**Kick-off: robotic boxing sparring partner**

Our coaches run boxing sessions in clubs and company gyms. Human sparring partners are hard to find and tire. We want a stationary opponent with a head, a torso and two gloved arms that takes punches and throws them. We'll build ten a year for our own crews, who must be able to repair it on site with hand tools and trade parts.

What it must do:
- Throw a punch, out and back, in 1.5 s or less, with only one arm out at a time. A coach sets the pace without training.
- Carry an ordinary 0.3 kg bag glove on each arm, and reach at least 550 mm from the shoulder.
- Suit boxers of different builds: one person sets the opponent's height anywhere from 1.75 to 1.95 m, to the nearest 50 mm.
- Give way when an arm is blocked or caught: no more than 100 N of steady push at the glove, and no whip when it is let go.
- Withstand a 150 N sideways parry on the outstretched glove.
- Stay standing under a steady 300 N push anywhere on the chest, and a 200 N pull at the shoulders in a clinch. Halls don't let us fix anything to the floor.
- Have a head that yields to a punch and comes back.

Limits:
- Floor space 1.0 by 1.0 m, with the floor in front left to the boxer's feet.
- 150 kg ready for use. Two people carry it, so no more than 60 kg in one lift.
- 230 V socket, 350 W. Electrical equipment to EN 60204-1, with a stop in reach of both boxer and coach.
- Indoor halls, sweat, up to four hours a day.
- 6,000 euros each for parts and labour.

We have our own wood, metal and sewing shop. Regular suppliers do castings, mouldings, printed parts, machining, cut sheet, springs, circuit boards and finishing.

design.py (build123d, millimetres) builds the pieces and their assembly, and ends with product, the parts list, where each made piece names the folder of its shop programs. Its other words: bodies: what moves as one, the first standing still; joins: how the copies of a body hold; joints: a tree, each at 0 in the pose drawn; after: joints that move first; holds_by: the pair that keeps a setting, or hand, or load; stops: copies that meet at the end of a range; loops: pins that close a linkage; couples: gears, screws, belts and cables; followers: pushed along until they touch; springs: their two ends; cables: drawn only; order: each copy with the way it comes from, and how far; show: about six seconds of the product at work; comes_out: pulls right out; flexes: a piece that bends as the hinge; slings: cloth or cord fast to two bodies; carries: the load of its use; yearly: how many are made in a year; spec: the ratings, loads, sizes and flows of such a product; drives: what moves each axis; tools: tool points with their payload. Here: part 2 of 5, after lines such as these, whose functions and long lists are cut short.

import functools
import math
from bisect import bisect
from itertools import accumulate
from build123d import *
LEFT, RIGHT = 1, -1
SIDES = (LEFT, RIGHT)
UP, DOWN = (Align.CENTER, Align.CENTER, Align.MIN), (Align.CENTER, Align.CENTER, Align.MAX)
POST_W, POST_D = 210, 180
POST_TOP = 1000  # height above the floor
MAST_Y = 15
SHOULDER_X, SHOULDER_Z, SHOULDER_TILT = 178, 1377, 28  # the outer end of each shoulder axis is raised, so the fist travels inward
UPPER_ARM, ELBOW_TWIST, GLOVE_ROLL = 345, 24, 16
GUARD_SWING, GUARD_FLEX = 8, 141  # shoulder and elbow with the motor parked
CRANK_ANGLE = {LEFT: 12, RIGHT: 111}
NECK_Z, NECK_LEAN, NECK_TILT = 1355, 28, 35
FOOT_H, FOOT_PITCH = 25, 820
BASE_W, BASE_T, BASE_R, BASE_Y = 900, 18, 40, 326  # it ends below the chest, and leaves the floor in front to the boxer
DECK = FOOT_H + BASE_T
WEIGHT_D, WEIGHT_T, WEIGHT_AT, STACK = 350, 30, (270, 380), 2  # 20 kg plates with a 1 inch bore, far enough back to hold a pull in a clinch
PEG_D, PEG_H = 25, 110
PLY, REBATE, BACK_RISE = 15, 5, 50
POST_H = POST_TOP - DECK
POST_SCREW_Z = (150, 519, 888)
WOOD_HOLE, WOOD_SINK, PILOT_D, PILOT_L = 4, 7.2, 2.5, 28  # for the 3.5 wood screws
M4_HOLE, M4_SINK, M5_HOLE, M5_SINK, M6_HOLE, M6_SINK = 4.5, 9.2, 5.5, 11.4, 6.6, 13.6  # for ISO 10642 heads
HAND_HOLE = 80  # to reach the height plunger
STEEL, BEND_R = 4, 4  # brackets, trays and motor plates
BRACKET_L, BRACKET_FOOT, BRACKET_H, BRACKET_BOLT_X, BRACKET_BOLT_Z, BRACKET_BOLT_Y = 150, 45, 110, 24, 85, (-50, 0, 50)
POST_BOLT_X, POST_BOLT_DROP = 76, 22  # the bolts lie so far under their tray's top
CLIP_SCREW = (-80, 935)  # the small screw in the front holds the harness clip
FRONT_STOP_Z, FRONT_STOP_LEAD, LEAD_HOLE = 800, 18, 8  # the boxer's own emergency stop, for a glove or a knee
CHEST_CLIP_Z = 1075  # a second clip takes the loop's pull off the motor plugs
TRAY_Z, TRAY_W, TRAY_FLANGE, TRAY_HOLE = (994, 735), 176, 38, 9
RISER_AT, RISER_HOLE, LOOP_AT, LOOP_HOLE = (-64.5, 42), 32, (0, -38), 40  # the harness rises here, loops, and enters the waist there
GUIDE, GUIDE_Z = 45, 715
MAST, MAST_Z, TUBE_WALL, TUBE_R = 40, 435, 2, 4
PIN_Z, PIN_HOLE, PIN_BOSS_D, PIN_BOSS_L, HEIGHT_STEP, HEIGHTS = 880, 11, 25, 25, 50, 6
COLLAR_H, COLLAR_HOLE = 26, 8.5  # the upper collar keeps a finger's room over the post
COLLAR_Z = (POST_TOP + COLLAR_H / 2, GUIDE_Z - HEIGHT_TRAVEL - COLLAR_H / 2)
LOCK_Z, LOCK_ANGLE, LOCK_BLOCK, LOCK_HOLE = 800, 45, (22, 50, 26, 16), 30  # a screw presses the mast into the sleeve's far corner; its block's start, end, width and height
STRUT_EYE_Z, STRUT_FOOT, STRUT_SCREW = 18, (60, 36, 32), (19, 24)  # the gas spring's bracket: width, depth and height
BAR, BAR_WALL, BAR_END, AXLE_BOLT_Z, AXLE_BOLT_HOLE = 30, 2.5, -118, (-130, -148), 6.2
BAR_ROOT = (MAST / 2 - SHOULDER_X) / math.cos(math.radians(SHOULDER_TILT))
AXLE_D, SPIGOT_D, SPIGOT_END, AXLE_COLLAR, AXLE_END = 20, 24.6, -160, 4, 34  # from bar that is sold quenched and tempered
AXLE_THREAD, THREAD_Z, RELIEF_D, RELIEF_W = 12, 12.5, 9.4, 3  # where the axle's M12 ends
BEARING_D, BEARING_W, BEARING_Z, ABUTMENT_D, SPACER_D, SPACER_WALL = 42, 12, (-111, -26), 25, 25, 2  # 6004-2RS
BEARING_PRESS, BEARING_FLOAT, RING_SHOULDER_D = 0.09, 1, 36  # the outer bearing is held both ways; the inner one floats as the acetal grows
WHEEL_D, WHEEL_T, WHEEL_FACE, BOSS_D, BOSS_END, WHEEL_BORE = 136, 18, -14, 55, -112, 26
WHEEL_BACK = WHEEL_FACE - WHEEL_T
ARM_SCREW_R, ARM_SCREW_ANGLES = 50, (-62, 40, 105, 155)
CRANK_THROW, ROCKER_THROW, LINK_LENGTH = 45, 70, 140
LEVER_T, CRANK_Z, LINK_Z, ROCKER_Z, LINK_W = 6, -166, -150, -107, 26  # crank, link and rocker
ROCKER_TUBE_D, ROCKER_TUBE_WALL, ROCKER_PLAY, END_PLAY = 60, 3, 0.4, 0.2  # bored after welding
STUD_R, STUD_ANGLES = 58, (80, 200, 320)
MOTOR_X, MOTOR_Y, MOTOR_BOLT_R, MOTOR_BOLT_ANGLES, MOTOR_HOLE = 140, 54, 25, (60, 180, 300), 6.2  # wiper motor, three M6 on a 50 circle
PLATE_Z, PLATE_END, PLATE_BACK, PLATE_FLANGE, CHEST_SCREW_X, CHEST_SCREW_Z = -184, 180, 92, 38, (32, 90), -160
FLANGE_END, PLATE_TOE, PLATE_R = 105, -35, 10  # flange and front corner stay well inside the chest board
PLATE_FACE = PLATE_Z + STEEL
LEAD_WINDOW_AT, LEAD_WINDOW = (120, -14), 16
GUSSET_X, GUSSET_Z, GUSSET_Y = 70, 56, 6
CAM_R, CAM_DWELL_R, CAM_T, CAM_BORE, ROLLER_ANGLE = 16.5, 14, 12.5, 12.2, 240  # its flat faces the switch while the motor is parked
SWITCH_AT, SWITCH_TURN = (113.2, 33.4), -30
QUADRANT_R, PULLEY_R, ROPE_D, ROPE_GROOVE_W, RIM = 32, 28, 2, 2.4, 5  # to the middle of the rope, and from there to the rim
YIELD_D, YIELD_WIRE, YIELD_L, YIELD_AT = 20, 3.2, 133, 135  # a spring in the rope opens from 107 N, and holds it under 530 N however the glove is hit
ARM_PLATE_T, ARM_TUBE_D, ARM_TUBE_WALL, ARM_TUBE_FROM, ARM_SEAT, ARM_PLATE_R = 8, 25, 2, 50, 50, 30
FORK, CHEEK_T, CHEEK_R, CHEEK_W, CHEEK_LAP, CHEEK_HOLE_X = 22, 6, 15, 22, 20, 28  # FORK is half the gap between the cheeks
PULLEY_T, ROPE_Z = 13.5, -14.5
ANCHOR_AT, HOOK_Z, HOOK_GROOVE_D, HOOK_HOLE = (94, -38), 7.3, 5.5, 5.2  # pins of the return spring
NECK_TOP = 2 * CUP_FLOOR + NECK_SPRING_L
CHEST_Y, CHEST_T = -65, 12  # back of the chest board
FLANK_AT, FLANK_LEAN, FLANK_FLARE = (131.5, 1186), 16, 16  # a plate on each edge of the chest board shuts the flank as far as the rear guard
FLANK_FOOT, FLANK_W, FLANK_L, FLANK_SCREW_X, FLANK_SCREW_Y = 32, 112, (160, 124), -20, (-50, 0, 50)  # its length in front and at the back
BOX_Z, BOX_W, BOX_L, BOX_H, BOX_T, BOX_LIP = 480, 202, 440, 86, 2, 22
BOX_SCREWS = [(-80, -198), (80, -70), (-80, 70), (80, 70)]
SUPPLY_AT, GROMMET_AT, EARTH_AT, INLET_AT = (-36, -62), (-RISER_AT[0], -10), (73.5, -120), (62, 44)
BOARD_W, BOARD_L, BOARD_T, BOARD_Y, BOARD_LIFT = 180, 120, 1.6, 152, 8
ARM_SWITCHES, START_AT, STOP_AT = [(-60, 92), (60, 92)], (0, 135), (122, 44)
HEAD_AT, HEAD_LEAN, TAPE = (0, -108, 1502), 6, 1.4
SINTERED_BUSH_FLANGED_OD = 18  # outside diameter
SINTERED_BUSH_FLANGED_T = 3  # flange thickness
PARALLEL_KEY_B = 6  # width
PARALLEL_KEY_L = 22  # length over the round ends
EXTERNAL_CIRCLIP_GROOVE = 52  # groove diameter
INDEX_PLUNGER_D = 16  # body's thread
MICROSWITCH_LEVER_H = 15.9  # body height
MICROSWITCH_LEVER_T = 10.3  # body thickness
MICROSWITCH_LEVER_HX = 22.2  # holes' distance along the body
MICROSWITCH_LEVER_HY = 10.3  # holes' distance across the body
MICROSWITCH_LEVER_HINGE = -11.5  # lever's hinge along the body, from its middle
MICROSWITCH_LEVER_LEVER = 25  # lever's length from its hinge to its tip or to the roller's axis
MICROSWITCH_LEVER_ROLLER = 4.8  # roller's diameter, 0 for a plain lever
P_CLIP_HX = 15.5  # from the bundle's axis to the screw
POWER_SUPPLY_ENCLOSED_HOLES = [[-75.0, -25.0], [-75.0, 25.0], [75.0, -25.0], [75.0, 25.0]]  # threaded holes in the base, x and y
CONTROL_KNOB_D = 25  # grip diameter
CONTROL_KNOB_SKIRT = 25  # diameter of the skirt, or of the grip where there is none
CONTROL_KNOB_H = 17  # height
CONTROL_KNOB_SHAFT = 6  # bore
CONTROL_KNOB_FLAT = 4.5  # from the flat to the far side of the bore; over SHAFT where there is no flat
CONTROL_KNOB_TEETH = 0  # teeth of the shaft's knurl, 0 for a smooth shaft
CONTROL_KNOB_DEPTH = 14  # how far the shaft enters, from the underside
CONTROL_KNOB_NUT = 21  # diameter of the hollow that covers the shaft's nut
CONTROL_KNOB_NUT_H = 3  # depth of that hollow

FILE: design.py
CONTROL_KNOB_FLUTES = 24  # flutes round the grip


def make_control_knob_knob():
    low = Align.CENTER, Align.CENTER, Align.MIN
    with BuildPart() as knob:
        Cylinder(CONTROL_KNOB_SKIRT / 2, 1.5, align=low)
        with Locations((0, 0, 1.5)):
            Cone(CONTROL_KNOB_SKIRT / 2, CONTROL_KNOB_D / 2, 1.5, align=low) if CONTROL_KNOB_SKIRT > CONTROL_KNOB_D else Cylinder(CONTROL_KNOB_D / 2, 1.5, align=low)
        with BuildSketch(Plane.XY.offset(3)):
            Circle(CONTROL_KNOB_D / 2)
            with PolarLocations(CONTROL_KNOB_D / 2 + 0.25, CONTROL_KNOB_FLUTES, 180 / CONTROL_KNOB_FLUTES):
                Circle(0.055 * CONTROL_KNOB_D + 0.1, mode=Mode.SUBTRACT)
        extrude(amount=CONTROL_KNOB_H - 4)
        with Locations((0, 0, CONTROL_KNOB_H - 1)):
            Cone(CONTROL_KNOB_D / 2, CONTROL_KNOB_D / 2 - 0.8, 1, align=low)
        Cylinder(CONTROL_KNOB_NUT / 2, CONTROL_KNOB_NUT_H, align=low, mode=Mode.SUBTRACT)
        if CONTROL_KNOB_NUT > 11:  # larger knobs are hollow round the hub
            with BuildSketch():
                Circle(CONTROL_KNOB_NUT / 2)
                Circle(4.75, mode=Mode.SUBTRACT)
            extrude(amount=CONTROL_KNOB_H - 2.5, mode=Mode.SUBTRACT)
        with BuildSketch():
            Circle(CONTROL_KNOB_SHAFT / 2)
            with Locations((0, CONTROL_KNOB_FLAT)):
                Rectangle(CONTROL_KNOB_SHAFT, CONTROL_KNOB_SHAFT, mode=Mode.SUBTRACT)  # the shaft's flat
            for k in range(CONTROL_KNOB_TEETH):
                with PolarLocations(CONTROL_KNOB_SHAFT / 2, 1, 20 * k):
                    Rectangle(0.4, 0.4, rotation=45)
        extrude(amount=CONTROL_KNOB_DEPTH, mode=Mode.SUBTRACT)
        with Locations((0, 0.25 * CONTROL_KNOB_D, CONTROL_KNOB_H - 0.4)):
            Box(1.2, 0.3 * CONTROL_KNOB_D, 0.4, align=low, mode=Mode.SUBTRACT)  # room for the mark
    return knob.part


ROUND_ROCKER_SWITCH_HOLE = 20  # hole in the panel
ROUND_ROCKER_SWITCH_BEZEL = 23  # bezel's diameter
ROUND_ROCKER_SWITCH_LIP = 2  # bezel's height above the panel
ROUND_ROCKER_SWITCH_PANEL_MIN = 0.8  # thinnest panel
ROUND_ROCKER_SWITCH_PANEL_MAX = 2.5  # thickest panel
ROUND_ROCKER_SWITCH_DEPTH = 14  # body behind the panel's front, without terminals
ROUND_ROCKER_SWITCH_BALL = 16.6  # rocker's diameter
ROUND_ROCKER_SWITCH_TIP = 10  # rocker's tilt to either side
ROUND_ROCKER_SWITCH_TABS = [(0, -3.5), (0, 3.5)]  # terminals' places
ROUND_ROCKER_SWITCH_TAB = 4.8  # terminals' width
ROUND_ROCKER_SWITCH_TAB_T = 0.8  # terminals' thickness
ROUND_ROCKER_SWITCH_TAB_L = 8  # terminals' length


def make_round_rocker_switch_body():
    r, down = ROUND_ROCKER_SWITCH_HOLE / 2 - 0.15, (Align.CENTER, Align.CENTER, Align.MAX)
    with BuildPart() as body:
        Cylinder(ROUND_ROCKER_SWITCH_BEZEL / 2, ROUND_ROCKER_SWITCH_LIP, align=(Align.CENTER, Align.CENTER, Align.MIN))
        fillet(body.edges().group_by(Axis.Z)[-1], ROUND_ROCKER_SWITCH_LIP / 2)
        Cylinder(r, ROUND_ROCKER_SWITCH_DEPTH, align=down)
        with BuildSketch(Plane.XZ):
            for s in (-1, 1):
                with BuildLine():
                    Polyline((s * (r - 1), -ROUND_ROCKER_SWITCH_PANEL_MIN), (s * (r + 0.15), -ROUND_ROCKER_SWITCH_PANEL_MIN), (s * (r + 0.9), -ROUND_ROCKER_SWITCH_PANEL_MAX - 0.4), (s * (r - 0.2), -ROUND_ROCKER_SWITCH_DEPTH + 1), (s * (r - 1), -ROUND_ROCKER_SWITCH_DEPTH + 1), close=True)
                make_face()
        extrude(amount=2.5, both=True)  # sprung wings: their slope grips the hole's back edge at any panel thickness
        Sphere(ROUND_ROCKER_SWITCH_BALL / 2 + 0.2, mode=Mode.SUBTRACT)  # the seat that the rocker tips in
        with Locations(*[(x, y, 0.5 - ROUND_ROCKER_SWITCH_DEPTH) for x, y in ROUND_ROCKER_SWITCH_TABS]):
            Box(ROUND_ROCKER_SWITCH_TAB, ROUND_ROCKER_SWITCH_TAB_T, ROUND_ROCKER_SWITCH_TAB_L + 0.5, align=down)
        with Locations(*[Location((x, y, 3 - ROUND_ROCKER_SWITCH_DEPTH - ROUND_ROCKER_SWITCH_TAB_L), (90, 0, 0)) for x, y in ROUND_ROCKER_SWITCH_TABS]):
            Cylinder(ROUND_ROCKER_SWITCH_TAB / 6, 2, mode=Mode.SUBTRACT)
    return body.part


def make_round_rocker_switch_rocker():
    r, up = ROUND_ROCKER_SWITCH_BALL / 2, ROUND_ROCKER_SWITCH_LIP - 0.2
    with BuildPart() as rocker:
        with Locations(Location((0, 0, 0), (ROUND_ROCKER_SWITCH_TIP, 0, 0))):
            Sphere(r)  # a ball cut to a rocker, so that it tips in its seat without a gap
            with Locations((0, 0, -r / 2)):
                Box(2 * r, 2 * r, r, align=(Align.CENTER, Align.CENTER, Align.MAX), mode=Mode.SUBTRACT)
            for side, align in ((1, Align.MIN), (-1, Align.MAX)):
                with Locations(Location((0, 0, up), (side * ROUND_ROCKER_SWITCH_TIP, 0, 0))):
                    Box(3 * r, 3 * r, 2 * r, align=(Align.CENTER, align, Align.MIN), mode=Mode.SUBTRACT)
            with Locations(Location((0, 0, up), (ROUND_ROCKER_SWITCH_TIP, 0, 0))):
                with Locations((0, r / 2, 0)):
                    Box(r / 12, r / 3, 0.4, mode=Mode.SUBTRACT)  # I
            with Locations(Location((0, 0, up), (-ROUND_ROCKER_SWITCH_TIP, 0, 0))):
                with Locations((0, -r / 2, 0)):
                    Torus(r / 6, r / 24, mode=Mode.SUBTRACT)  # O
    return rocker.part


PANEL_PUSH_BUTTON_BARREL = 19  # barrel thread, major diameter
PANEL_PUSH_BUTTON_HEAD = 22  # head diameter
PANEL_PUSH_BUTTON_HEAD_H = 2  # head height
PANEL_PUSH_BUTTON_BUTTON = 14.5  # button diameter
PANEL_PUSH_BUTTON_RAISE = 3  # how far the button stands above the head
PANEL_PUSH_BUTTON_TRAVEL = 2.5  # button travel
PANEL_PUSH_BUTTON_THREAD_L = 16  # threaded length behind the panel's front
PANEL_PUSH_BUTTON_DEPTH = 30  # depth behind the panel's front, without the tabs
PANEL_PUSH_BUTTON_TABS = [[-4.75, 0], [0, 0], [4.75, 0]]  # tabs' places, x and y
PANEL_PUSH_BUTTON_TAB_L = 7  # tab length
PANEL_PUSH_BUTTON_NUT = 22  # nut across flats
PANEL_PUSH_BUTTON_PANEL = 2  # panel thickness for which the nut is drawn
PANEL_PUSH_BUTTON_RING = []  # diameter of the light ring, on lit sizes


def make_panel_push_button_body():
    with BuildPart() as body:
        with Locations((0, 0, PANEL_PUSH_BUTTON_HEAD_H / 2)):
            Cylinder(PANEL_PUSH_BUTTON_HEAD / 2, PANEL_PUSH_BUTTON_HEAD_H)
        chamfer(body.edges().sort_by(Axis.Z)[-1], 0.8)
        with Locations((0, 0, -PANEL_PUSH_BUTTON_THREAD_L / 2)):
            Cylinder(PANEL_PUSH_BUTTON_BARREL / 2, PANEL_PUSH_BUTTON_THREAD_L)
        with Locations((0, 0, -PANEL_PUSH_BUTTON_DEPTH / 2)):
            Cylinder(PANEL_PUSH_BUTTON_BARREL / 2 - 1, PANEL_PUSH_BUTTON_DEPTH)  # plastic switch block
        with Locations(*[(x, y, -PANEL_PUSH_BUTTON_DEPTH - PANEL_PUSH_BUTTON_TAB_L / 2) for x, y in PANEL_PUSH_BUTTON_TABS]):
            Box(0.5, 2.2 if PANEL_PUSH_BUTTON_BARREL < 14 else 2.8, PANEL_PUSH_BUTTON_TAB_L)
        with Locations(*[Location((x, y, -PANEL_PUSH_BUTTON_DEPTH - PANEL_PUSH_BUTTON_TAB_L + 2), (0, 90, 0)) for x, y in PANEL_PUSH_BUTTON_TABS]):
            Cylinder(0.6, 1, mode=Mode.SUBTRACT)
        for ring in PANEL_PUSH_BUTTON_RING:  # light ring round the button
            with Locations((0, 0, PANEL_PUSH_BUTTON_HEAD_H)):
                Cylinder(ring / 2, 0.5, mode=Mode.SUBTRACT)
        with Locations((0, 0, PANEL_PUSH_BUTTON_HEAD_H - 2.6 - PANEL_PUSH_BUTTON_TRAVEL)):
            Cylinder(PANEL_PUSH_BUTTON_BUTTON / 2 + 0.1, 9, align=(Align.CENTER, Align.CENTER, Align.MIN), mode=Mode.SUBTRACT)
    return body.part


def make_panel_push_button_button():
    with BuildPart() as button:
        with Locations((0, 0, PANEL_PUSH_BUTTON_HEAD_H - 2.5)):
            Cylinder(PANEL_PUSH_BUTTON_BUTTON / 2, 2.5 + PANEL_PUSH_BUTTON_RAISE, align=(Align.CENTER, Align.CENTER, Align.MIN))
        fillet(button.edges().sort_by(Axis.Z)[-1], 0.25)
    return button.part


def make_panel_push_button_nut():
    with BuildPart() as nut:
        with BuildSketch(Plane.XY.offset(-PANEL_PUSH_BUTTON_PANEL)):
            RegularPolygon(PANEL_PUSH_BUTTON_NUT / 2, 6, major_radius=False)
            Circle(PANEL_PUSH_BUTTON_BARREL / 2 + 0.04, mode=Mode.SUBTRACT)
        extrude(amount=-3)
    return nut.part


EMERGENCY_STOP_D = 22  # threaded body in the hole
EMERGENCY_STOP_COLLAR = 29.5  # collar diameter
EMERGENCY_STOP_COLLAR_H = 11  # collar height
EMERGENCY_STOP_HEAD = 40  # mushroom head diameter
EMERGENCY_STOP_HEAD_H = 19  # head height
EMERGENCY_STOP_RISE = 39  # head's top above the panel, without a key
EMERGENCY_STOP_TRAVEL = 5  # travel to the latch
EMERGENCY_STOP_KEY_D = 0  # lock barrel in the head, 0 for twist release
EMERGENCY_STOP_PANEL = 2  # panel thickness that it is drawn for
EMERGENCY_STOP_MAX_PANEL = 5  # thickest panel
EMERGENCY_STOP_NUT = 29  # fixing ring diameter
EMERGENCY_STOP_NUT_H = 6  # fixing ring height
EMERGENCY_STOP_DEEP = 47  # depth behind the panel's front, without solder tabs
EMERGENCY_STOP_BLOCK_W = 10  # width of one contact block
EMERGENCY_STOP_BLOCK_L = 38  # length of the contact blocks
EMERGENCY_STOP_BLOCKS = 1  # contact blocks side by side
EMERGENCY_STOP_SCREW = 5.5  # head of a terminal screw, turned from behind (0: solder tabs)
EMERGENCY_STOP_TERM_W = 0  # solder tab's width (0: screw terminals)
EMERGENCY_STOP_TERM_T = 0  # solder tab's thickness
EMERGENCY_STOP_TERM_L = 0  # solder tab's length


def make_emergency_stop_body():
    with BuildPart() as body:
        Cylinder(EMERGENCY_STOP_COLLAR / 2, EMERGENCY_STOP_COLLAR_H, align=(Align.CENTER, Align.CENTER, Align.MIN))
        fillet(body.edges().group_by(Axis.Z)[-1], 1.2)
        Cylinder(EMERGENCY_STOP_D / 2, EMERGENCY_STOP_MAX_PANEL + EMERGENCY_STOP_NUT_H + 2, rotation=(180, 0, 0), align=(Align.CENTER, Align.CENTER, Align.MIN))
        with Locations((0, 0, EMERGENCY_STOP_COLLAR_H)):
            Cylinder(0.41 * EMERGENCY_STOP_D + 0.15, 2 * EMERGENCY_STOP_TRAVEL + 2, mode=Mode.SUBTRACT)  # the head's stem slides here
    return body.part


def make_emergency_stop_head():
    with BuildPart() as head:
        with Locations((0, 0, EMERGENCY_STOP_RISE - EMERGENCY_STOP_HEAD_H / 2)):
            Cylinder(EMERGENCY_STOP_HEAD / 2, EMERGENCY_STOP_HEAD_H)
        fillet(head.edges().group_by(Axis.Z)[-1], 0.5 * EMERGENCY_STOP_HEAD_H)
        fillet(head.edges().group_by(Axis.Z)[0], 1.5)
        with Locations((0, 0, EMERGENCY_STOP_COLLAR_H - 0.8)):
            Cylinder(0.41 * EMERGENCY_STOP_D, EMERGENCY_STOP_RISE - EMERGENCY_STOP_COLLAR_H - 2, align=(Align.CENTER, Align.CENTER, Align.MIN))
        if EMERGENCY_STOP_KEY_D:
            with Locations((0, 0, EMERGENCY_STOP_RISE - 1)):
                Cylinder(EMERGENCY_STOP_KEY_D / 2, 5, align=(Align.CENTER, Align.CENTER, Align.MIN))
            with Locations((0, 0, EMERGENCY_STOP_RISE + 4)):
                Box(2, 0.55 * EMERGENCY_STOP_KEY_D, 6, mode=Mode.SUBTRACT)  # keyway
        else:
            with BuildSketch(Plane.XY.offset(EMERGENCY_STOP_RISE)):  # arrows that show the way to turn
                for a in (0, 120, 240):
                    SlotArc(CenterArc((0, 0), 0.19 * EMERGENCY_STOP_HEAD, a, 60), 0.035 * EMERGENCY_STOP_HEAD)
                    with Locations(Location((0.19 * EMERGENCY_STOP_HEAD * math.cos(math.radians(a)), 0.19 * EMERGENCY_STOP_HEAD * math.sin(math.radians(a)), 0), (0, 0, a + 30))):
                        RegularPolygon(0.07 * EMERGENCY_STOP_HEAD, 3)
            extrude(amount=-0.7, mode=Mode.SUBTRACT)
    return head.part


def make_emergency_stop_nut():
    with BuildPart() as nut:
        with Locations((0, 0, -EMERGENCY_STOP_PANEL - EMERGENCY_STOP_NUT_H / 2)):
            Cylinder(EMERGENCY_STOP_NUT / 2, EMERGENCY_STOP_NUT_H)
            with PolarLocations(EMERGENCY_STOP_NUT / 2, 12):
                Cylinder(0.05 * EMERGENCY_STOP_NUT, EMERGENCY_STOP_NUT_H, mode=Mode.SUBTRACT)
            Cylinder(EMERGENCY_STOP_D / 2, EMERGENCY_STOP_NUT_H, mode=Mode.SUBTRACT)
    return nut.part


def make_emergency_stop_contacts():
    top = -EMERGENCY_STOP_MAX_PANEL - EMERGENCY_STOP_NUT_H - 2
    with BuildPart() as contacts:
        with Locations((0, 0, top - 3)):
            Box(EMERGENCY_STOP_COLLAR, EMERGENCY_STOP_COLLAR, 6)  # coupling on the body's end
        fillet(contacts.edges().filter_by(Axis.Z), 2)
        with Locations((0, 0, (top - 6 - EMERGENCY_STOP_DEEP) / 2)):
            with GridLocations(EMERGENCY_STOP_BLOCK_W, 0, EMERGENCY_STOP_BLOCKS, 1):
                Box(EMERGENCY_STOP_BLOCK_W - 0.3, EMERGENCY_STOP_BLOCK_L, EMERGENCY_STOP_DEEP + top - 6)
        if EMERGENCY_STOP_SCREW:
            with GridLocations(EMERGENCY_STOP_BLOCK_W, EMERGENCY_STOP_BLOCK_L, EMERGENCY_STOP_BLOCKS, 2):
                with Locations((0, 0, 8 - EMERGENCY_STOP_DEEP)):
                    Box(4.5, 12, 4.5, mode=Mode.SUBTRACT)  # the wire goes in at the block's end
            with GridLocations(EMERGENCY_STOP_BLOCK_W, EMERGENCY_STOP_BLOCK_L - 10, EMERGENCY_STOP_BLOCKS, 2):
                with Locations((0, 0, -EMERGENCY_STOP_DEEP)):
                    Cylinder(EMERGENCY_STOP_SCREW / 2 + 0.5, 6, mode=Mode.SUBTRACT)
                with Locations((0, 0, 2.2 - EMERGENCY_STOP_DEEP)):
                    Cylinder(EMERGENCY_STOP_SCREW / 2, 2.4)  # terminal screw, sunk
                with Locations((0, 0, 1 - EMERGENCY_STOP_DEEP)):
                    Box(EMERGENCY_STOP_SCREW, 1, 1.6, mode=Mode.SUBTRACT)
        else:
            with Locations((0, 0, -EMERGENCY_STOP_DEEP - EMERGENCY_STOP_TERM_L / 2)):
                with GridLocations(EMERGENCY_STOP_BLOCK_W, EMERGENCY_STOP_BLOCK_L - 1.6 * EMERGENCY_STOP_TERM_W, EMERGENCY_STOP_BLOCKS, 2):
                    Box(EMERGENCY_STOP_TERM_W, EMERGENCY_STOP_TERM_T, EMERGENCY_STOP_TERM_L)
    return contacts.part


GAS_L = 685  # length extended, between the eyes' middles
GAS_STROKE = 300  # stroke
GAS_ROD = 8  # rod diameter
GAS_TUBE = 18  # tube diameter
GAS_BODY = 342  # tube length
GAS_PIN = 8.1  # hole in the eye
GAS_EYE = 16  # eye's outer diameter
GAS_T = 10  # eye's thickness
GAS_END = 20  # eye's middle to its shoulder


def gas_end(d, length):
    """A flat eye at the origin, and the tube or rod that runs from it along x."""
    with BuildPart() as end:
        Cylinder(GAS_EYE / 2, GAS_T)
        with Locations((GAS_END / 2, 0, 0)):
            Box(GAS_END, 0.8 * GAS_EYE, GAS_T)
        Hole(GAS_PIN / 2)
        with Locations(Pos(GAS_END, 0, 0) * Rot(0, 90, 0)):
            Cylinder(d / 2, length, align=UP)
    return end.part


def make_gas_tube():
    with BuildPart() as tube:
        add(gas_end(GAS_TUBE, GAS_BODY))
        with Locations(Pos(GAS_END + GAS_BODY, 0, 0) * Rot(0, 90, 0)):
            Cylinder(GAS_ROD / 2 + 0.1, GAS_BODY - 6, align=DOWN, mode=Mode.SUBTRACT)
    return tube.part


def make_gas_rod():
    return gas_end(GAS_ROD, GAS_L - 2 * GAS_END - 8 - GAS_STROKE)


STAR_KNOB_D = 40  # diameter over the lobes
STAR_KNOB_H = 26  # height
STAR_KNOB_HUB = 14  # hub diameter
STAR_KNOB_HUB_H = 13  # hub's face to the lobes' underside
STAR_KNOB_THREAD = 8  # thread diameter
STAR_KNOB_PITCH = 1.25  # thread pitch
STAR_KNOB_INSERT = 10.5  # diameter of the steel moulded in
STAR_KNOB_STUD = 100  # stud length below the hub
STAR_KNOB_BORE = 14  # depth of the stud's anchor


def make_star_knob_knob():
    with BuildPart() as knob:
        with BuildSketch(Plane.XY.offset(STAR_KNOB_HUB_H)) as star:
            Circle(STAR_KNOB_D / 2)
            with PolarLocations(STAR_KNOB_D * 0.56, 7):
                Circle(STAR_KNOB_D * 0.15, mode=Mode.SUBTRACT)
            fillet(star.vertices(), STAR_KNOB_D * 0.06)
        extrude(amount=STAR_KNOB_H - STAR_KNOB_HUB_H)
        with Locations((0, 0, STAR_KNOB_H - STAR_KNOB_D * 0.9)):
            Sphere(STAR_KNOB_D * 0.9, mode=Mode.INTERSECT)  # domed top
        Cylinder(STAR_KNOB_HUB / 2, STAR_KNOB_HUB_H, align=UP)
        Cylinder(STAR_KNOB_INSERT / 2, STAR_KNOB_BORE + 1, align=UP, mode=Mode.SUBTRACT)
    return knob.part


def make_star_knob_insert():
    with BuildPart() as insert:
        Cylinder(STAR_KNOB_INSERT / 2, STAR_KNOB_BORE + 1, align=UP)
        Cylinder(STAR_KNOB_THREAD / 2, STAR_KNOB_STUD, align=DOWN)
        chamfer(insert.edges().sort_by(Axis.Z)[0], STAR_KNOB_PITCH * 0.6)
    return insert.part


STATION_A = 68  # box, square
STATION_H = 53  # box height, without the button
STATION_BASE_H = 27  # height of the grey base
STATION_WALL = 2.5  # wall thickness
STATION_FIX_X = 40  # fixing holes apart, across
STATION_FIX_Y = 54  # fixing holes apart, top to bottom
STATION_FIX = 4.5  # fixing hole
STATION_COLLAR = 29.5  # collar diameter
STATION_COLLAR_H = 11  # collar height
STATION_HEAD = 40  # mushroom head diameter
STATION_HEAD_H = 19  # head height
STATION_RISE = 39  # head's top above the lid
STATION_TRAVEL = 5  # travel to the latch
STATION_BLOCK = (10, 36, 34)  # contact block under the lid


def station_shell(low, high, floor):
    with BuildPart() as shell:
        with BuildSketch(Plane.XY.offset(low)):
            RectangleRounded(STATION_A, STATION_A, 5)
        extrude(amount=high - low)
        with BuildSketch(Plane.XY.offset(low + floor * STATION_WALL)):
            RectangleRounded(STATION_A - 2 * STATION_WALL, STATION_A - 2 * STATION_WALL, 5 - STATION_WALL / 2)
        extrude(amount=high - low - STATION_WALL, mode=Mode.SUBTRACT)
    return shell.part


def make_station_base():
    with BuildPart() as base:
        add(station_shell(0, STATION_BASE_H, True))
        with GridLocations(STATION_FIX_X, STATION_FIX_Y, 2, 2):
            Hole(STATION_FIX / 2)
        with Locations((FRONT_STOP_LEAD, 0)):
            Hole(LEAD_HOLE / 2)  # rear entry
    return base.part


def make_station_lid():
    with BuildPart() as lid:
        add(station_shell(STATION_BASE_H, STATION_H, False))
        fillet(lid.edges().group_by(Axis.Z)[-1], 2)
        with Locations((0, 0, STATION_H)):
            Cylinder(STATION_COLLAR / 2, STATION_COLLAR_H, align=UP)
            Box(*STATION_BLOCK, align=DOWN)
            with GridLocations(STATION_A - 13, STATION_A - 13, 2, 2):  # sunk lid screws
                Cylinder(3, 3, mode=Mode.SUBTRACT)
        with Locations((0, 0, STATION_H + STATION_COLLAR_H)):
            Cylinder(9.15, 2 * STATION_TRAVEL + 2, mode=Mode.SUBTRACT)
    return lid.part


def make_station_head():
    with BuildPart() as head:
        with Locations((0, 0, STATION_H + STATION_RISE)):
            Cylinder(STATION_HEAD / 2, STATION_HEAD_H, align=DOWN)
        fillet(head.edges().group_by(Axis.Z)[-1], 0.5 * STATION_HEAD_H)
        fillet(head.edges().group_by(Axis.Z)[0], 1.5)
        with Locations((0, 0, STATION_H + STATION_COLLAR_H - 0.8)):
            Cylinder(9, STATION_RISE - STATION_COLLAR_H - 2, align=UP)
    return head.part


# ---- What the bought units ask of their neighbours
BUSH_D, BUSH_FLANGE = SINTERED_BUSH_FLANGED_OD, SINTERED_BUSH_FLANGED_T
KEY_DEPTH, KEYWAY_TO, KEY_Z, CIRCLIP_GROOVE_W = 3.5, 12.8, -1, 2.15  # DIN 6885 and DIN 471
AXLE_WASHER, M6_WASHER = (35, 13, 5), (12, 6.4, 1.6)  # DIN 6340 bridges the stop hub's bore, and its nut takes 25 N m; ISO 7089
SHAFT_D, SHAFT_TAPER = 12, 3  # wiper motor: its splined cone of 1 in 3 bites into the crank; the splines are not drawn
GEARBOX_D, GEARBOX_Z, CAN_D, CAN_AT, CAN_Y = 84, (-18, -46), 60, (34, -31), (-40, -130)
SOCKET_AT, PLUG, PLUG_SUNK, PLUG_GRIP = (-18, -54, -33), (16, 22, 12), 12, 0.05
SWITCH_HOLES = [(side * MICROSWITCH_LEVER_HX / 2, -side * MICROSWITCH_LEVER_HY / 2) for side in SIDES]
LEVER_TRAVEL = math.degrees((CAM_R - CAM_DWELL_R) / (MICROSWITCH_LEVER_LEVER - 1))
SWITCH_HINGE = Pos(MICROSWITCH_LEVER_HINGE, MICROSWITCH_LEVER_H / 2 + 0.25, MICROSWITCH_LEVER_T / 2)
GROMMET_HOLE, DIAL_HOLE, START_HOLE, STOP_HOLE, STANDOFF_HOLE, CLINCH_HOLE = 30, 7.3, 19.2, 22.3, 4.2, 5.4


# ---- Lofted bodies
def section(x, y0, y1, z0, z1, n, mid, slope, side):
    """The outline across X at x: y0 to y1 wide at height mid, z0 to z1 high. n: 2 an ellipse, 3 full, 6 nearly square; (above, below) if they differ. Both halves lean in from mid by slope, the draft."""
    y, half, edges = (y0 + y1) / 2, (y1 - y0) / 2, []
    for high, power in zip((z1 - mid, z0 - mid), n if isinstance(n, tuple) else (n, n)):
        if abs(high) < 1e-6:
            edges.append(Edge.make_line((x, y1, mid), (x, y0, mid)))
            continue
        lean = min(slope * abs(high), 0.6 * half)
        turns = [k * math.pi / 400 for k in range(401)]
        rise = [abs(math.sin(t)) ** (2 / power) if 0 < k < 400 else 0 for k, t in enumerate(turns)]
        fine = [Vector(x, y + (half - lean * r) * math.copysign(abs(math.cos(t)) ** (2 / power), math.cos(t)), mid + high * r) for t, r in zip(turns, rise)]
        run = [0, *accumulate((b - a).length for a, b in zip(fine, fine[1:]))]
        spots = [(bisect(run, s := run[-1] * k / 12) - 1, s) for k in range(1, 12)]
        points = [fine[0], *(fine[i] + (fine[i + 1] - fine[i]) * ((s - run[i]) / (run[i + 1] - run[i])) for i, s in spots), fine[-1]]
        ways = [Vector(0, -lean, way * high).normalized() * (run[-1] / 12) for way in (1, -1)]
        edges.append(Edge.make_spline(points, ways, parameters=list(range(13)), scale=False))
    return Wire([edges[side < 0], Edge.make_line((x, y0, mid), (x, y1, mid))] if side else edges)


def rounded(s, depth, how):
    """Rows that close the end s over depth: a "dome", a barrel about "y" or "z" (which narrows at its tip, for draft), or "flat" with an edge of that radius."""
    x, y0, y1, z0, z1, n, mid = s
    y, out = (y0 + y1) / 2, []
    for f in (0.12, 0.2, 0.3, 0.4, 0.5, 0.6, 0.7, 0.8, 0.87, 0.93, 0.97, 0.99, 1):
        fy, fz = {"dome": (f, f), "y": (1, f), "z": (f, 1 - (1 - f) ** 4 * 1.3), "flat": (1, 1)}[how]
        edge = abs(depth) * (1 - f) * (how == "flat")
        out.append((x + depth * (1 - math.sqrt(1 - f * f)), y + (y0 - y) * fy + edge, y + (y1 - y) * fy - edge, mid + (z0 - mid) * fz + edge, mid + (z1 - mid) * fz - edge, n, mid))
    return out


def even(rows):
    """Rows at even steps, on curves that pass through the given ones and never overshoot them: a loft through uneven sections bulges."""
    flat = [(*r[:5], *(r[5] if isinstance(r[5], tuple) else (r[5], r[5])), r[6]) for r in rows]
    steps = [math.hypot(b[0] - a[0], max(abs(v - u) for u, v in zip(a[1:5], b[1:5]))) for a, b in zip(flat, flat[1:])]
    rates = [[(v - u) / h for u, v in zip(a, b)] for a, b, h in zip(flat, flat[1:], steps)]
    slopes = [rates[0], *([2 * p * q / (p + q) if p * q > 0 else 0 for p, q in zip(a, b)] for a, b in zip(rates, rates[1:])), rates[-1]]
    out, count = [], min(max(round(sum(steps) / 15), 20), 40)
    for i in range(count):
        s, k = i * sum(steps) / (count - 1), 0
        while k < len(steps) - 1 and s > steps[k]:
            s, k = s - steps[k], k + 1
        t, h = s / steps[k], steps[k]
        r = [(1 + 2 * t) * (1 - t) ** 2 * a + t * (1 - t) ** 2 * h * p + t * t * (3 - 2 * t) * b + t * t * (t - 1) * h * q for a, b, p, q in zip(flat[k], flat[k + 1], slopes[k], slopes[k + 1])]
        out.append((*r[:5], (r[5], r[6]), r[7]))
    return out


def laid(rows, wall, start, end, past):
    rows = [(*r[:5], r[5] if len(r) > 5 else 2.5, r[6] if len(r) > 6 else (r[3] + r[4]) / 2) for r in rows]
    if wall:
        slope = lambda k, i: (rows[min(k + 1, len(rows) - 1)][i] - rows[max(k - 1, 0)][i]) / (rows[min(k + 1, len(rows) - 1)][0] - rows[max(k - 1, 0)][0])
        rows = [(r[0], *(r[i] + wall * math.hypot(1, slope(k, i)) * (1 if i % 2 else -1) for i in range(1, 5)), *r[5:]) for k, r in enumerate(rows)]
    for way, how in ((1, start), (-1, end)):
        first, rest = (rows[0], rows[1:]) if way > 0 else (rows[-1], rows[-2::-1])
        first = (first[0] + way * (wall if how else -past * bool(wall)), *first[1:])
        rows = ((rounded(first, way * max(how[0] - wall, 1), how[1]) if how else [first]) + rest)[::way]
    return even(rows)


def body(rows, wall=0.0, start=None, end=None, side=0, past=1.0, draft=0, at=Plane.XY):
    """A smooth solid along X through rows (x, y0, y1, z0, z1, n, mid); n and mid may be left off; mid = z0 (a flat bottom) is for solid bodies with square or dome ends only.
    start, end: (depth, "dome", "y", "z" or "flat") closes that end inside the first or last x, round or with an edge radius, and the next row lies further in than depth; None cuts it square and leaves it open.
    With wall: the room inside, which runs past an open end. side: 1 or -1 gives only what lies above or below mid; a room then reaches 1 past it, so that a half shell is the one less the other. at: where X, Y and Z lie."""
    rows = [(*r[:6], r[6] - side * bool(wall)) for r in laid(rows, wall, start, end, past)]
    near = [(rows[max(k - 1, 0)], rows[min(k + 1, len(rows) - 1)]) for k in range(len(rows))]
    steep = [min(math.hypot(1, max(abs(b[1] - a[1]), abs(b[2] - a[2])) / (b[0] - a[0])), 4) for a, b in near]
    return Solid.make_loft([at * section(*r, math.tan(math.radians(draft)) * s, side) for r, s in zip(rows, steep)])


# ---- Places
def polar(radius, angle):
    return radius * math.cos(math.radians(angle)), radius * math.sin(math.radians(angle))


def rocker_angle(pin):
    """Where the link holds the rocker when the crank pin stands at pin."""
    far = math.hypot(*pin)
    return math.degrees(math.atan2(pin[1], pin[0]) + math.acos((far**2 + ROCKER_THROW**2 - LINK_LENGTH**2) / (2 * far * ROCKER_THROW)))


def crank_pin(past_park):
    x, y = polar(CRANK_THROW, 180 + past_park)
    return MOTOR_X + x, MOTOR_Y + y


def swing(past_park):
    return GUARD_SWING + rocker_angle(crank_pin(0)) - rocker_angle(crank_pin(past_park))


def flex(past_park):
    return GUARD_FLEX - (swing(past_park) - GUARD_SWING) * QUADRANT_R / PULLEY_R


def shoulder(side, x=0, y=0, z=0, turn=0):
    """The right side's y points forward, so it takes the left side's sizes with y and the turns reversed."""
    out, rise = polar(1, SHOULDER_TILT)
    frame = Plane((side * SHOULDER_X, MAST_Y, SHOULDER_Z), x_dir=(side * rise, 0, -out), z_dir=(side * out, 0, rise)).location
    return frame * Pos(x, side * y, z) * Rot(0, 0, side * turn)


def upper(side, x=0, y=0, z=0, turn=0):
    return shoulder(side, turn=-swing(CRANK_ANGLE[side])) * Pos(x, side * y, z) * Rot(0, 0, side * turn)


def elbow(side, x=0, y=0, z=0):
    return upper(side, UPPER_ARM) * Rot(side * ELBOW_TWIST, 0, 0) * Pos(x, side * y, z)


def fore(side, x=0, y=0, z=0):
    return elbow(side) * Rot(0, 0, -side * flex(CRANK_ANGLE[side])) * Pos(x, side * y, z)


def glove(side):
    return fore(side) * Rot(side * GLOVE_ROLL, 0, 0)


def rocker(side, x=0, y=0, z=0, turn=0):
    return shoulder(side, turn=rocker_angle(crank_pin(CRANK_ANGLE[side])) + turn) * Pos(x, side * y, z)


def crank(side, x=0, z=0, turn=0):
    return shoulder(side, MOTOR_X, MOTOR_Y, turn=180 + CRANK_ANGLE[side] + turn) * Pos(x, 0, z)


def link(side, x=0, z=0):
    """From the crank pin toward the rocker pin."""
    start = crank_pin(CRANK_ANGLE[side])
    end = polar(ROCKER_THROW, rocker_angle(start))
    return shoulder(side, *start, turn=math.degrees(math.atan2(end[1] - start[1], end[0] - start[0]))) * Pos(x, 0, z)

def motor(side, x=0, y=0, z=0):
    return shoulder(side, MOTOR_X + x, MOTOR_Y + y, PLATE_Z + z)


def turned_over(side, thickness):
    """A flat piece serves the right side upside down."""
    return Pos() if side == LEFT else Pos(0, 0, thickness) * Rot(180, 0, 0)


def cam_switch(side):
    return shoulder(side, *SWITCH_AT, PLATE_FACE, SWITCH_TURN) * turned_over(side, MICROSWITCH_LEVER_T)


def lever_pressed(side):
    """The angle by which the cam holds the switch's lever down."""
    lift = min(CAM_R - CAM_DWELL_R, (CAM_DWELL_R + MICROSWITCH_LEVER_ROLLER / 2) * (1 / math.cos(math.radians(min(CRANK_ANGLE[side], 60))) - 1))
    return math.degrees(lift / (MICROSWITCH_LEVER_LEVER - 1))


def spring_ends(side):
    """Where the elbow's return spring hooks on."""
    return upper(side, *ANCHOR_AT, WHEEL_FACE + ARM_PLATE_T + HOOK_Z).position, fore(side, CHEEK_HOLE_X, 0, FORK - HOOK_Z).position


def return_spring(side):
    top, bottom = spring_ends(side)
    along = (bottom - top).normalized()
    return Plane(top, x_dir=Plane(upper(side)).z_dir.cross(along).normalized(), z_dir=along).location


def yield_spring(side):
    """On the rope's straight run, which the swing draws toward the shoulder."""
    start, end = upper(side, 0, QUADRANT_R).position, elbow(side, 0, PULLEY_R, ROPE_Z).position
    along, drawn = (end - start).normalized(), QUADRANT_R * math.radians(swing(CRANK_ANGLE[side]) - GUARD_SWING)
    return Plane(start + along * (YIELD_AT - drawn), x_dir=Plane(upper(side)).z_dir.cross(along).normalized(), z_dir=along).location


def flank_guard(side, x=0, y=0, z=0):
    """On the back of the chest board, in the guard's bend: x outward, z to the back."""
    out, drop = polar(1, FLANK_LEAN)
    return Plane((side * FLANK_AT[0], CHEST_Y, FLANK_AT[1]), x_dir=(side * out, 0, -drop), z_dir=(0, 1, 0)).location * Pos(x, y, z)


def neck(along=0):
    return Pos(0, MAST_Y, NECK_Z) * Rot(NECK_LEAN, 0, 0) * Pos(0, 0, along)


def post_side(side, x=0, y=0, z=0):
    """On the inner face of a side: x to the back, y up from the base, z outward."""
    return Plane((side * (POST_W / 2 - PLY), 0, DECK), x_dir=(0, 1, 0), z_dir=(side, 0, 0)).location * Pos(x, side * y, z)


def facing(way, x, y, z):
    """A place whose z looks to the back (1) or the front (-1), and whose y is up."""
    return Plane((x, y, z), x_dir=(-way, 0, 0), z_dir=(0, way, 0)).location


def chest_screws():
    return [shoulder(side, x, 0, CHEST_SCREW_Z).position for side in SIDES for x in CHEST_SCREW_X]


def flank_screws():
    return [flank_guard(side, FLANK_SCREW_X, y).position for side in SIDES for y in FLANK_SCREW_Y]


OVER = Rot(180, 0, 0)
BOX = facing(1, 0, POST_D / 2, BOX_Z)
PANEL = BOX * Pos(0, 0, BOX_H + BOX_T)
SUPPLY = BOX * Pos(*SUPPLY_AT, BOX_T) * Rot(0, 0, -90)
BOARD = BOX * Pos(0, BOARD_Y, BOARD_LIFT)
INLET = BOX * Pos(INLET_AT[0], -BOX_L / 2, INLET_AT[1]) * Rot(90, 0, 90)
STOP_BUTTON = BOX * Pos(BOX_W / 2 + BOX_T, *STOP_AT) * Rot(0, 90, 0)
EARTH_TAG = BOX * Pos(*EARTH_AT, BOX_T + 0.8) * Rot(0, 0, -90)
COVER_STUD = PANEL * Pos(*EARTH_AT) * OVER
COVER_TAG = COVER_STUD * Pos(0, 0, BOX_T + 0.8) * Rot(0, 0, -90)
HEIGHT_PIN = facing(1, 0, MAST_Y + GUIDE / 2 + PIN_BOSS_L, PIN_Z)
CLIP = facing(1, CLIP_SCREW[0], PLY - POST_D / 2, CLIP_SCREW[1]) * Pos(-P_CLIP_HX, 0, 0)
CHEST_CLIP = facing(1, 0, CHEST_Y, CHEST_CLIP_Z)
HEAD_PLACE = Pos(HEAD_AT) * Rot(HEAD_LEAN, 0, 0)
STANDING = Plane((0, 0, 0), x_dir=(0, 0, 1), z_dir=(0, 1, 0))  # rows that run upward
CUPS = neck(), neck(NECK_TOP) * Rot(0, 180, 0)
FRONT_STOP = facing(-1, 0, -POST_D / 2, FRONT_STOP_Z)
LOCK = Pos(0, MAST_Y, LOCK_Z) * Rot(0, 0, LOCK_ANGLE)
MAST_CORNER = (MAST / 2 - TUBE_R) * math.sqrt(2) + TUBE_R
LOCK_KNOB = LOCK * Pos(MAST_CORNER + STAR_KNOB_STUD, 0, 0) * Rot(0, 90, 0)
STRUT_FACE = MAST_Y - GAS_T / 2
FLANK_WALL = Pos(0, 0, STEEL / 2) * Rot(0, FLANK_FLARE, 0) * Plane((STEEL / 2, 0, 0), x_dir=(0, 0, 1), z_dir=(1, 0, 0)).location  # the flank guard's outer face, x to the back


def handed(shape, side):
    with BuildPart() as piece:
        add(shape if side == LEFT else mirror(shape, Plane.XZ, mode=Mode.PRIVATE))
    return piece.part


def strip(points, thickness, radius):
    """The section of a bent sheet, through the corners of its middle line."""
    with BuildSketch() as bent:
        with BuildLine():
            FilletPolyline(*points, radius=radius + thickness / 2)
        trace(line_width=thickness)
    return bent.sketch


def square_tube(size, wall):
    with BuildSketch() as tube:
        RectangleRounded(size, size, TUBE_R)
        RectangleRounded(size - 2 * wall, size - 2 * wall, TUBE_R - wall, mode=Mode.SUBTRACT)
    return tube.sketch


def belt(circles):
    """The outline of a band drawn tight round circles (centre, radius) that are listed anticlockwise."""
    ways = [math.degrees(math.atan2(b[1] - a[1], b[0] - a[0]) - math.acos((ra - rb) / math.dist(a, b))) for (a, ra), (b, rb) in zip(circles, circles[1:] + circles[:1])]
    with BuildSketch() as outline:
        with BuildLine():
            arcs = [CenterArc(centre, radius, come, (go - come) % 360) for (centre, radius), come, go in zip(circles, ways[-1:] + ways, ways)]
            for one, other in zip(arcs, arcs[1:] + arcs[:1]):
                Line(one @ 1, other @ 0)
        make_face()
    return outline.sketch


def turned(*outline):
    """A round piece from its half section, as radius and height."""
    with BuildPart() as piece:
        with BuildSketch(Plane.XZ):
            Polygon(*outline, align=None)
        revolve(axis=Axis.Z)
    return piece.part


def ring(outside, bore, length):
    with BuildPart() as piece:
        with BuildSketch():
            Circle(outside / 2)
            Circle(bore / 2, mode=Mode.SUBTRACT)
        extrude(amount=length)
    return piece.part


def fan(start, end, width):
    """What a bar of that width, lying from the origin outward, sweeps between two angles."""
    with BuildSketch() as swept:
        Polygon((0, 0), *[polar(200, a) for a in (start, (start + end) / 2, end)], align=None)
        offset(amount=width / 2)
    return swept.sketch


# ---- Base and post
def strut_screws():
    return [(side * STRUT_SCREW[0], STRUT_FACE - STRUT_SCREW[1]) for side in SIDES]


def make_base():
    with BuildPart() as base:
        with BuildSketch():
            with Locations((0, BASE_Y)):
                RectangleRounded(BASE_W, BASE_W, BASE_R)
                with GridLocations(FOOT_PITCH, FOOT_PITCH, 2, 2):
                    Circle(2, mode=Mode.SUBTRACT)  # pilots for the feet
            with Locations(*[(side * WEIGHT_AT[0], WEIGHT_AT[1]) for side in SIDES]):
                Circle(PEG_D / 2 + 0.05, mode=Mode.SUBTRACT)
            with Locations(*[(side * (POST_W / 2 + BRACKET_BOLT_X), y) for side in SIDES for y in BRACKET_BOLT_Y]):
                Circle(4.5, mode=Mode.SUBTRACT)
            with Locations(*strut_screws()):
                Circle(1.5, mode=Mode.SUBTRACT)
        extrude(amount=BASE_T)
    return base.part


def make_peg():
    with BuildPart() as peg:
        Cylinder(PEG_D / 2, PEG_H, align=UP)
    return peg.part


def screw_hole():
    """Clearance and countersink for a 3.5 wood screw."""
    CounterSinkHole(WOOD_HOLE / 2, WOOD_SINK / 2, counter_sink_angle=90)


def make_post_front():
    with BuildPart() as front:
        with BuildSketch():
            Rectangle(POST_W - 2 * (PLY - REBATE), POST_H, align=(Align.CENTER, Align.MIN))
            with Locations(*[(side * POST_BOLT_X, z - POST_BOLT_DROP - DECK) for side in SIDES for z in TRAY_Z]):
                Circle(4.5, mode=Mode.SUBTRACT)
            with Locations((CLIP_SCREW[0], CLIP_SCREW[1] - DECK)):
                Circle(2.25, mode=Mode.SUBTRACT)
            with Locations((0, FRONT_STOP_Z - DECK)):
                with GridLocations(STATION_FIX_X, STATION_FIX_Y, 2, 2):
                    Circle(1.5, mode=Mode.SUBTRACT)
                with Locations((FRONT_STOP_LEAD, 0)):
                    Circle(LEAD_HOLE / 2, mode=Mode.SUBTRACT)
        extrude(amount=PLY)
        with Locations(*[Pos(side * (POST_W / 2 - PLY + REBATE), z - DECK, PLY / 2) * Rot(0, side * 90, 0) for side in SIDES for z in POST_SCREW_Z]):
            Cylinder(PILOT_D / 2, PILOT_L, align=DOWN, mode=Mode.SUBTRACT)
    return front.part


def post_side_board(side):
    front, back = -POST_D / 2, POST_D / 2 - PLY + REBATE
    with BuildPart() as board:
        with BuildSketch():
            with Locations((front, 0)):
                Rectangle(back - front, POST_H, align=Align.MIN)
            with Locations(*[(y, BRACKET_BOLT_Z) for y in BRACKET_BOLT_Y]):
                Circle(4.5, mode=Mode.SUBTRACT)
        extrude(amount=PLY)
        with Locations((front, 0)):
            Box(PLY, POST_H, REBATE, align=Align.MIN, mode=Mode.SUBTRACT)
        with Locations(*[(front + PLY / 2, z - DECK, PLY) for z in POST_SCREW_Z]):
            screw_hole()
        with Locations(*[Pos(back, z - DECK, PLY / 2) * Rot(0, 90, 0) for z in POST_SCREW_Z]):
            Cylinder(PILOT_D / 2, PILOT_L, align=DOWN, mode=Mode.SUBTRACT)
    return handed(board.part, side)


def make_left_post_side():
    return post_side_board(LEFT)


def make_right_post_side():
    return post_side_board(RIGHT)


def make_post_back():
    with BuildPart() as back:
        with BuildSketch():
            Rectangle(POST_W, POST_H + BACK_RISE, align=(Align.CENTER, Align.MIN))
            with Locations(*[(side * POST_BOLT_X, z - POST_BOLT_DROP - DECK) for side in SIDES for z in TRAY_Z]):
                Circle(4.5, mode=Mode.SUBTRACT)
            with Locations((0, PIN_Z - DECK)):
                Circle(HAND_HOLE / 2, mode=Mode.SUBTRACT)
            with Locations((MAST_Y - (POST_D - PLY) / 2, LOCK_Z - DECK)):
                Circle(LOCK_HOLE / 2, mode=Mode.SUBTRACT)
            with Locations((0, BOX_Z - DECK)):
                with Locations(GROMMET_AT):
                    Circle(GROMMET_HOLE / 2 + 5, mode=Mode.SUBTRACT)
                with Locations(*[(SUPPLY_AT[0] + y, SUPPLY_AT[1] + x) for x, y in POWER_SUPPLY_ENCLOSED_HOLES]):
                    Circle(6, mode=Mode.SUBTRACT)  # room for the heads of the supply's screws
                with Locations(*BOX_SCREWS):
                    Circle(1.5, mode=Mode.SUBTRACT)
        extrude(amount=PLY)
        with Locations(*[(side * (POST_W - PLY) / 2, 0) for side in SIDES]):
            Box(PLY, POST_H + BACK_RISE, REBATE, align=(Align.CENTER, Align.MIN, Align.MIN), mode=Mode.SUBTRACT)
        with Locations(*[(side * (POST_W - PLY) / 2, z - DECK, PLY) for side in SIDES for z in POST_SCREW_Z]):
            screw_hole()
    return back.part


def make_post_bracket():
    section = strip([(BRACKET_FOOT, STEEL / 2), (STEEL / 2, STEEL / 2), (STEEL / 2, BRACKET_H)], STEEL, BEND_R)
    with BuildPart() as bracket:
        extrude(Plane.XZ * section, amount=BRACKET_L / 2, both=True)
        fillet(bracket.edges().filter_by(Axis.Z).group_by(Axis.X)[-1] + bracket.edges().filter_by(Axis.X).group_by(Axis.Z)[-1], 10)
        with Locations(*[(BRACKET_BOLT_X, y, STEEL) for y in BRACKET_BOLT_Y], *[Pos(STEEL, y, BRACKET_BOLT_Z) * Rot(0, 90, 0) for y in BRACKET_BOLT_Y]):
            Hole(4.5, STEEL)
    return bracket.part


# ---- Mast and its guide
def make_guide_tray():
    half = POST_D / 2 - PLY - STEEL / 2
    section = strip([(-half, -TRAY_FLANGE), (-half, -STEEL / 2), (half, -STEEL / 2), (half, -TRAY_FLANGE)], STEEL, BEND_R)
    with BuildPart() as tray:
        extrude(Plane.YZ * section, amount=TRAY_W / 2, both=True)
        with BuildSketch():
            with Locations((0, MAST_Y)):
                RectangleRounded(GUIDE + 0.4, GUIDE + 0.4, TUBE_R)
            with Locations(RISER_AT):
                Circle(RISER_HOLE / 2)
            with Locations(LOOP_AT):
                Circle(LOOP_HOLE / 2)
        extrude(amount=-STEEL, mode=Mode.SUBTRACT)
        with Locations(*[facing(1, side * POST_BOLT_X, 0, -POST_BOLT_DROP) for side in SIDES]):
            Hole(TRAY_HOLE / 2, POST_D)
    return tray.part


def make_guide_sleeve():
    section = square_tube(GUIDE, TUBE_WALL)
    with BuildPart() as sleeve:
        extrude(section, amount=POST_TOP - GUIDE_Z)
        with Locations(facing(1, 0, GUIDE / 2, PIN_Z - GUIDE_Z)):
            Hole(INDEX_PLUNGER_D / 2 + 0.25, 2 * TUBE_WALL)
        with Locations(Pos(0, 0, LOCK_Z - GUIDE_Z) * Rot(0, 0, LOCK_ANGLE) * Rot(0, 90, 0)):
            Cylinder(STAR_KNOB_THREAD / 2 + 0.25, GUIDE, align=UP, mode=Mode.SUBTRACT)
    return sleeve.part


def make_lock_block():
    start, end, wide, high = LOCK_BLOCK
    with BuildPart() as block:
        with BuildSketch():
            with Locations((start, 0)):
                Rectangle(end - start, wide, align=(Align.MIN, Align.CENTER))
            RectangleRounded(GUIDE, GUIDE, TUBE_R, rotation=LOCK_ANGLE, mode=Mode.SUBTRACT)  # it straddles the sleeve's corner
        extrude(amount=high)
        with Locations(Pos(end, 0, high / 2) * Rot(0, 90, 0)):
            Hole(STAR_KNOB_THREAD / 2, end)  # M8
    return block.part


def make_strut_bracket():
    wide, deep, high = STRUT_FOOT
    section = strip([(-deep, STEEL / 2), (-STEEL / 2, STEEL / 2), (-STEEL / 2, high)], STEEL, BEND_R)
    with BuildPart() as bracket:
        extrude(Plane.YZ * section, amount=wide / 2, both=True)
        with Locations(*[(x, y - STRUT_FACE, STEEL) for x, y in strut_screws()]):
            Hole(M4_HOLE / 2, STEEL)
        with Locations(facing(1, 0, 0, STRUT_EYE_Z)):
            Hole(COLLAR_HOLE / 2, STEEL)
    return bracket.part


def make_plunger_boss():
    return ring(PIN_BOSS_D, INDEX_PLUNGER_D, PIN_BOSS_L)  # M16 x 1.5


def make_mast():
    section = square_tube(MAST, TUBE_WALL)
    with BuildPart() as mast:
        extrude(section, amount=NECK_Z - MAST_Z + MAST)
        split(bisect_by=Plane(Pos(0, 0, NECK_Z - MAST_Z) * Rot(NECK_LEAN, 0, 0)), keep=Keep.BOTTOM)
        with Locations(*[facing(1, 0, MAST / 2, PIN_Z - MAST_Z - k * HEIGHT_STEP) for k in range(HEIGHTS)]):
            Hole(PIN_HOLE / 2, 2 * TUBE_WALL)
        with Locations(*[Pos(0, 0, z - MAST_Z) * Rot(0, 90, 0) for z in COLLAR_Z]):
            Hole(COLLAR_HOLE / 2)
    return mast.part


def make_stop_collar():
    section = square_tube(GUIDE, TUBE_WALL)
    with BuildPart() as collar:
        extrude(section, amount=COLLAR_H / 2, both=True)
        with Locations(Rot(0, 90, 0)):
            Hole(COLLAR_HOLE / 2)
    return collar.part


# ---- Shoulder
def make_shoulder_bar():
    section = square_tube(BAR, BAR_WALL)
    with BuildPart() as bar:
        extrude(Plane.XY.offset(BAR_END) * section, amount=BAR_ROOT - BAR_END - BAR)
        split(bisect_by=Plane(Pos(0, 0, BAR_ROOT) * Rot(0, SHOULDER_TILT, 0)), keep=Keep.TOP)
        with Locations(*[facing(1, 0, 0, z) for z in AXLE_BOLT_Z]):
            Hole(AXLE_BOLT_HOLE / 2)
    return bar.part


def switch_screws():
    return [(Pos(*SWITCH_AT) * Rot(0, 0, SWITCH_TURN) * Pos(*hole)).position for hole in SWITCH_HOLES]


def motor_plate(side):
    top, front = BAR / 2, CHEST_Y - MAST_Y
    root = front + STEEL + BEND_R
    section = strip([(root + STEEL, STEEL / 2), (front + STEEL / 2, STEEL / 2), (front + STEEL / 2, PLATE_FLANGE)], STEEL, BEND_R)
    with BuildPart() as plate:
        extrude(Plane.YZ.offset(top) * section, amount=FLANGE_END - top, dir=(1, 0, 0))
        fillet(plate.edges().filter_by(Axis.Y).group_by(Axis.Z)[-1].sort_by(Axis.X)[-1], PLATE_R)
        with BuildSketch() as floor:
            Polygon((top, root), (FLANGE_END, root), (FLANGE_END, root + STEEL), (PLATE_END, PLATE_TOE), (PLATE_END, PLATE_BACK), (MOTOR_X - BAR, PLATE_BACK), (top, BAR), align=None)
            fillet(floor.vertices().group_by(Axis.X)[-1], PLATE_R)
            with Locations((PLATE_END, MOTOR_Y)):
                SlotCenterToCenter(2 * (PLATE_END - MOTOR_X), SHAFT_D + 2, mode=Mode.SUBTRACT)  # the motor slides in from below
            with Locations(*[(MOTOR_X + x, MOTOR_Y + y) for x, y in (polar(MOTOR_BOLT_R, a) for a in MOTOR_BOLT_ANGLES)]):
                Circle(MOTOR_HOLE / 2, mode=Mode.SUBTRACT)
            with Locations(LEAD_WINDOW_AT):
                Circle(LEAD_WINDOW / 2, mode=Mode.SUBTRACT)
            with Locations(*switch_screws()):
                Circle(1.5, mode=Mode.SUBTRACT)  # M3
        extrude(amount=STEEL)
        with Locations(*[facing(-1, x, front, CHEST_SCREW_Z - PLATE_Z) for x in CHEST_SCREW_X]):
            Hole(M6_HOLE / 2, STEEL)
    return handed(plate.part, side)


def make_left_motor_plate():
    return motor_plate(LEFT)


def make_right_motor_plate():
    return motor_plate(RIGHT)


def make_gusset():
    nose = 6
    with BuildPart() as gusset:
        with BuildSketch():
            Polygon((nose, 0), (GUSSET_X, 0), (GUSSET_X, nose), (nose, GUSSET_Z), (0, GUSSET_Z), (0, nose), align=None)
        extrude(amount=STEEL)
    return gusset.part


def make_axle():
    seat, collar, abutment, relief = AXLE_D / 2 - 0.005, BAR_END + AXLE_COLLAR, ABUTMENT_D / 2, RELIEF_D / 2  # g6 seats: the outer rings turn
    blank = turned((0, SPIGOT_END), (SPIGOT_D / 2 - 1, SPIGOT_END), (SPIGOT_D / 2, SPIGOT_END + 1), (SPIGOT_D / 2, BAR_END), (BAR / 2 - 1, BAR_END), (BAR / 2 - 1, collar), (abutment, collar),
                   (abutment, BEARING_Z[0]), (seat, BEARING_Z[0]), (seat, THREAD_Z - 1), (seat - 1, THREAD_Z), (relief, THREAD_Z), (relief, THREAD_Z + RELIEF_W),
                   (AXLE_THREAD / 2, THREAD_Z + RELIEF_W), (AXLE_THREAD / 2, AXLE_END - 1), (AXLE_THREAD / 2 - 1, AXLE_END), (0, AXLE_END))
    with BuildPart() as axle:
        add(blank)
        with BuildSketch(Plane((AXLE_D / 2 - KEY_DEPTH, 0, KEY_Z), x_dir=(0, 0, 1), z_dir=(1, 0, 0))):
            SlotOverall(PARALLEL_KEY_L, PARALLEL_KEY_B)
        extrude(amount=PARALLEL_KEY_B, mode=Mode.SUBTRACT)
        with Locations(*[facing(1, 0, 0, z) for z in AXLE_BOLT_Z]):
            Hole(AXLE_BOLT_HOLE / 2)
    return axle.part


def make_bearing_spacer():
    return ring(SPACER_D, SPACER_D - 2 * SPACER_WALL, BEARING_Z[1] - BEARING_Z[0] - BEARING_W)


def wheel(side):
    bore, seat, boss, rim, groove = WHEEL_BORE / 2, (BEARING_D - BEARING_PRESS) / 2, BOSS_D / 2, WHEEL_D / 2, ROCKER_Z - END_PLAY
    step, outer, inner = RING_SHOULDER_D / 2, BEARING_Z[1], BEARING_Z[0] + BEARING_W + BEARING_FLOAT
    blank = turned((seat + 0.5, BOSS_END), (boss - 1, BOSS_END), (boss, BOSS_END + 1), (boss, groove - CIRCLIP_GROOVE_W), (EXTERNAL_CIRCLIP_GROOVE / 2, groove - CIRCLIP_GROOVE_W), (EXTERNAL_CIRCLIP_GROOVE / 2, groove), (boss, groove),
                   (boss, WHEEL_BACK), (rim - 1, WHEEL_BACK), (rim, WHEEL_BACK + 1), (rim, WHEEL_FACE - 2), (rim - 2, WHEEL_FACE), (seat + 0.5, WHEEL_FACE), (seat, WHEEL_FACE - 0.5),
                   (seat, outer), (step, outer), (step, outer - 1), (bore, outer - 1), (bore, inner), (seat, inner), (seat, BOSS_END + 0.5))  # the bore keeps the spacer on the axis
    with BuildPart() as hub:
        add(blank)
        with Locations(*[(*polar(ARM_SCREW_R, a), WHEEL_FACE) for a in ARM_SCREW_ANGLES]):
            Hole(3, WHEEL_T)  # M6
        with Locations(*[(*polar(STUD_R, a), WHEEL_FACE) for a in STUD_ANGLES]):
            CounterSinkHole(3, M6_SINK / 2, WHEEL_T, 90)  # M6
    return handed(hub.part, side)


def make_left_wheel():
    return wheel(LEFT)


def make_right_wheel():
    return wheel(RIGHT)
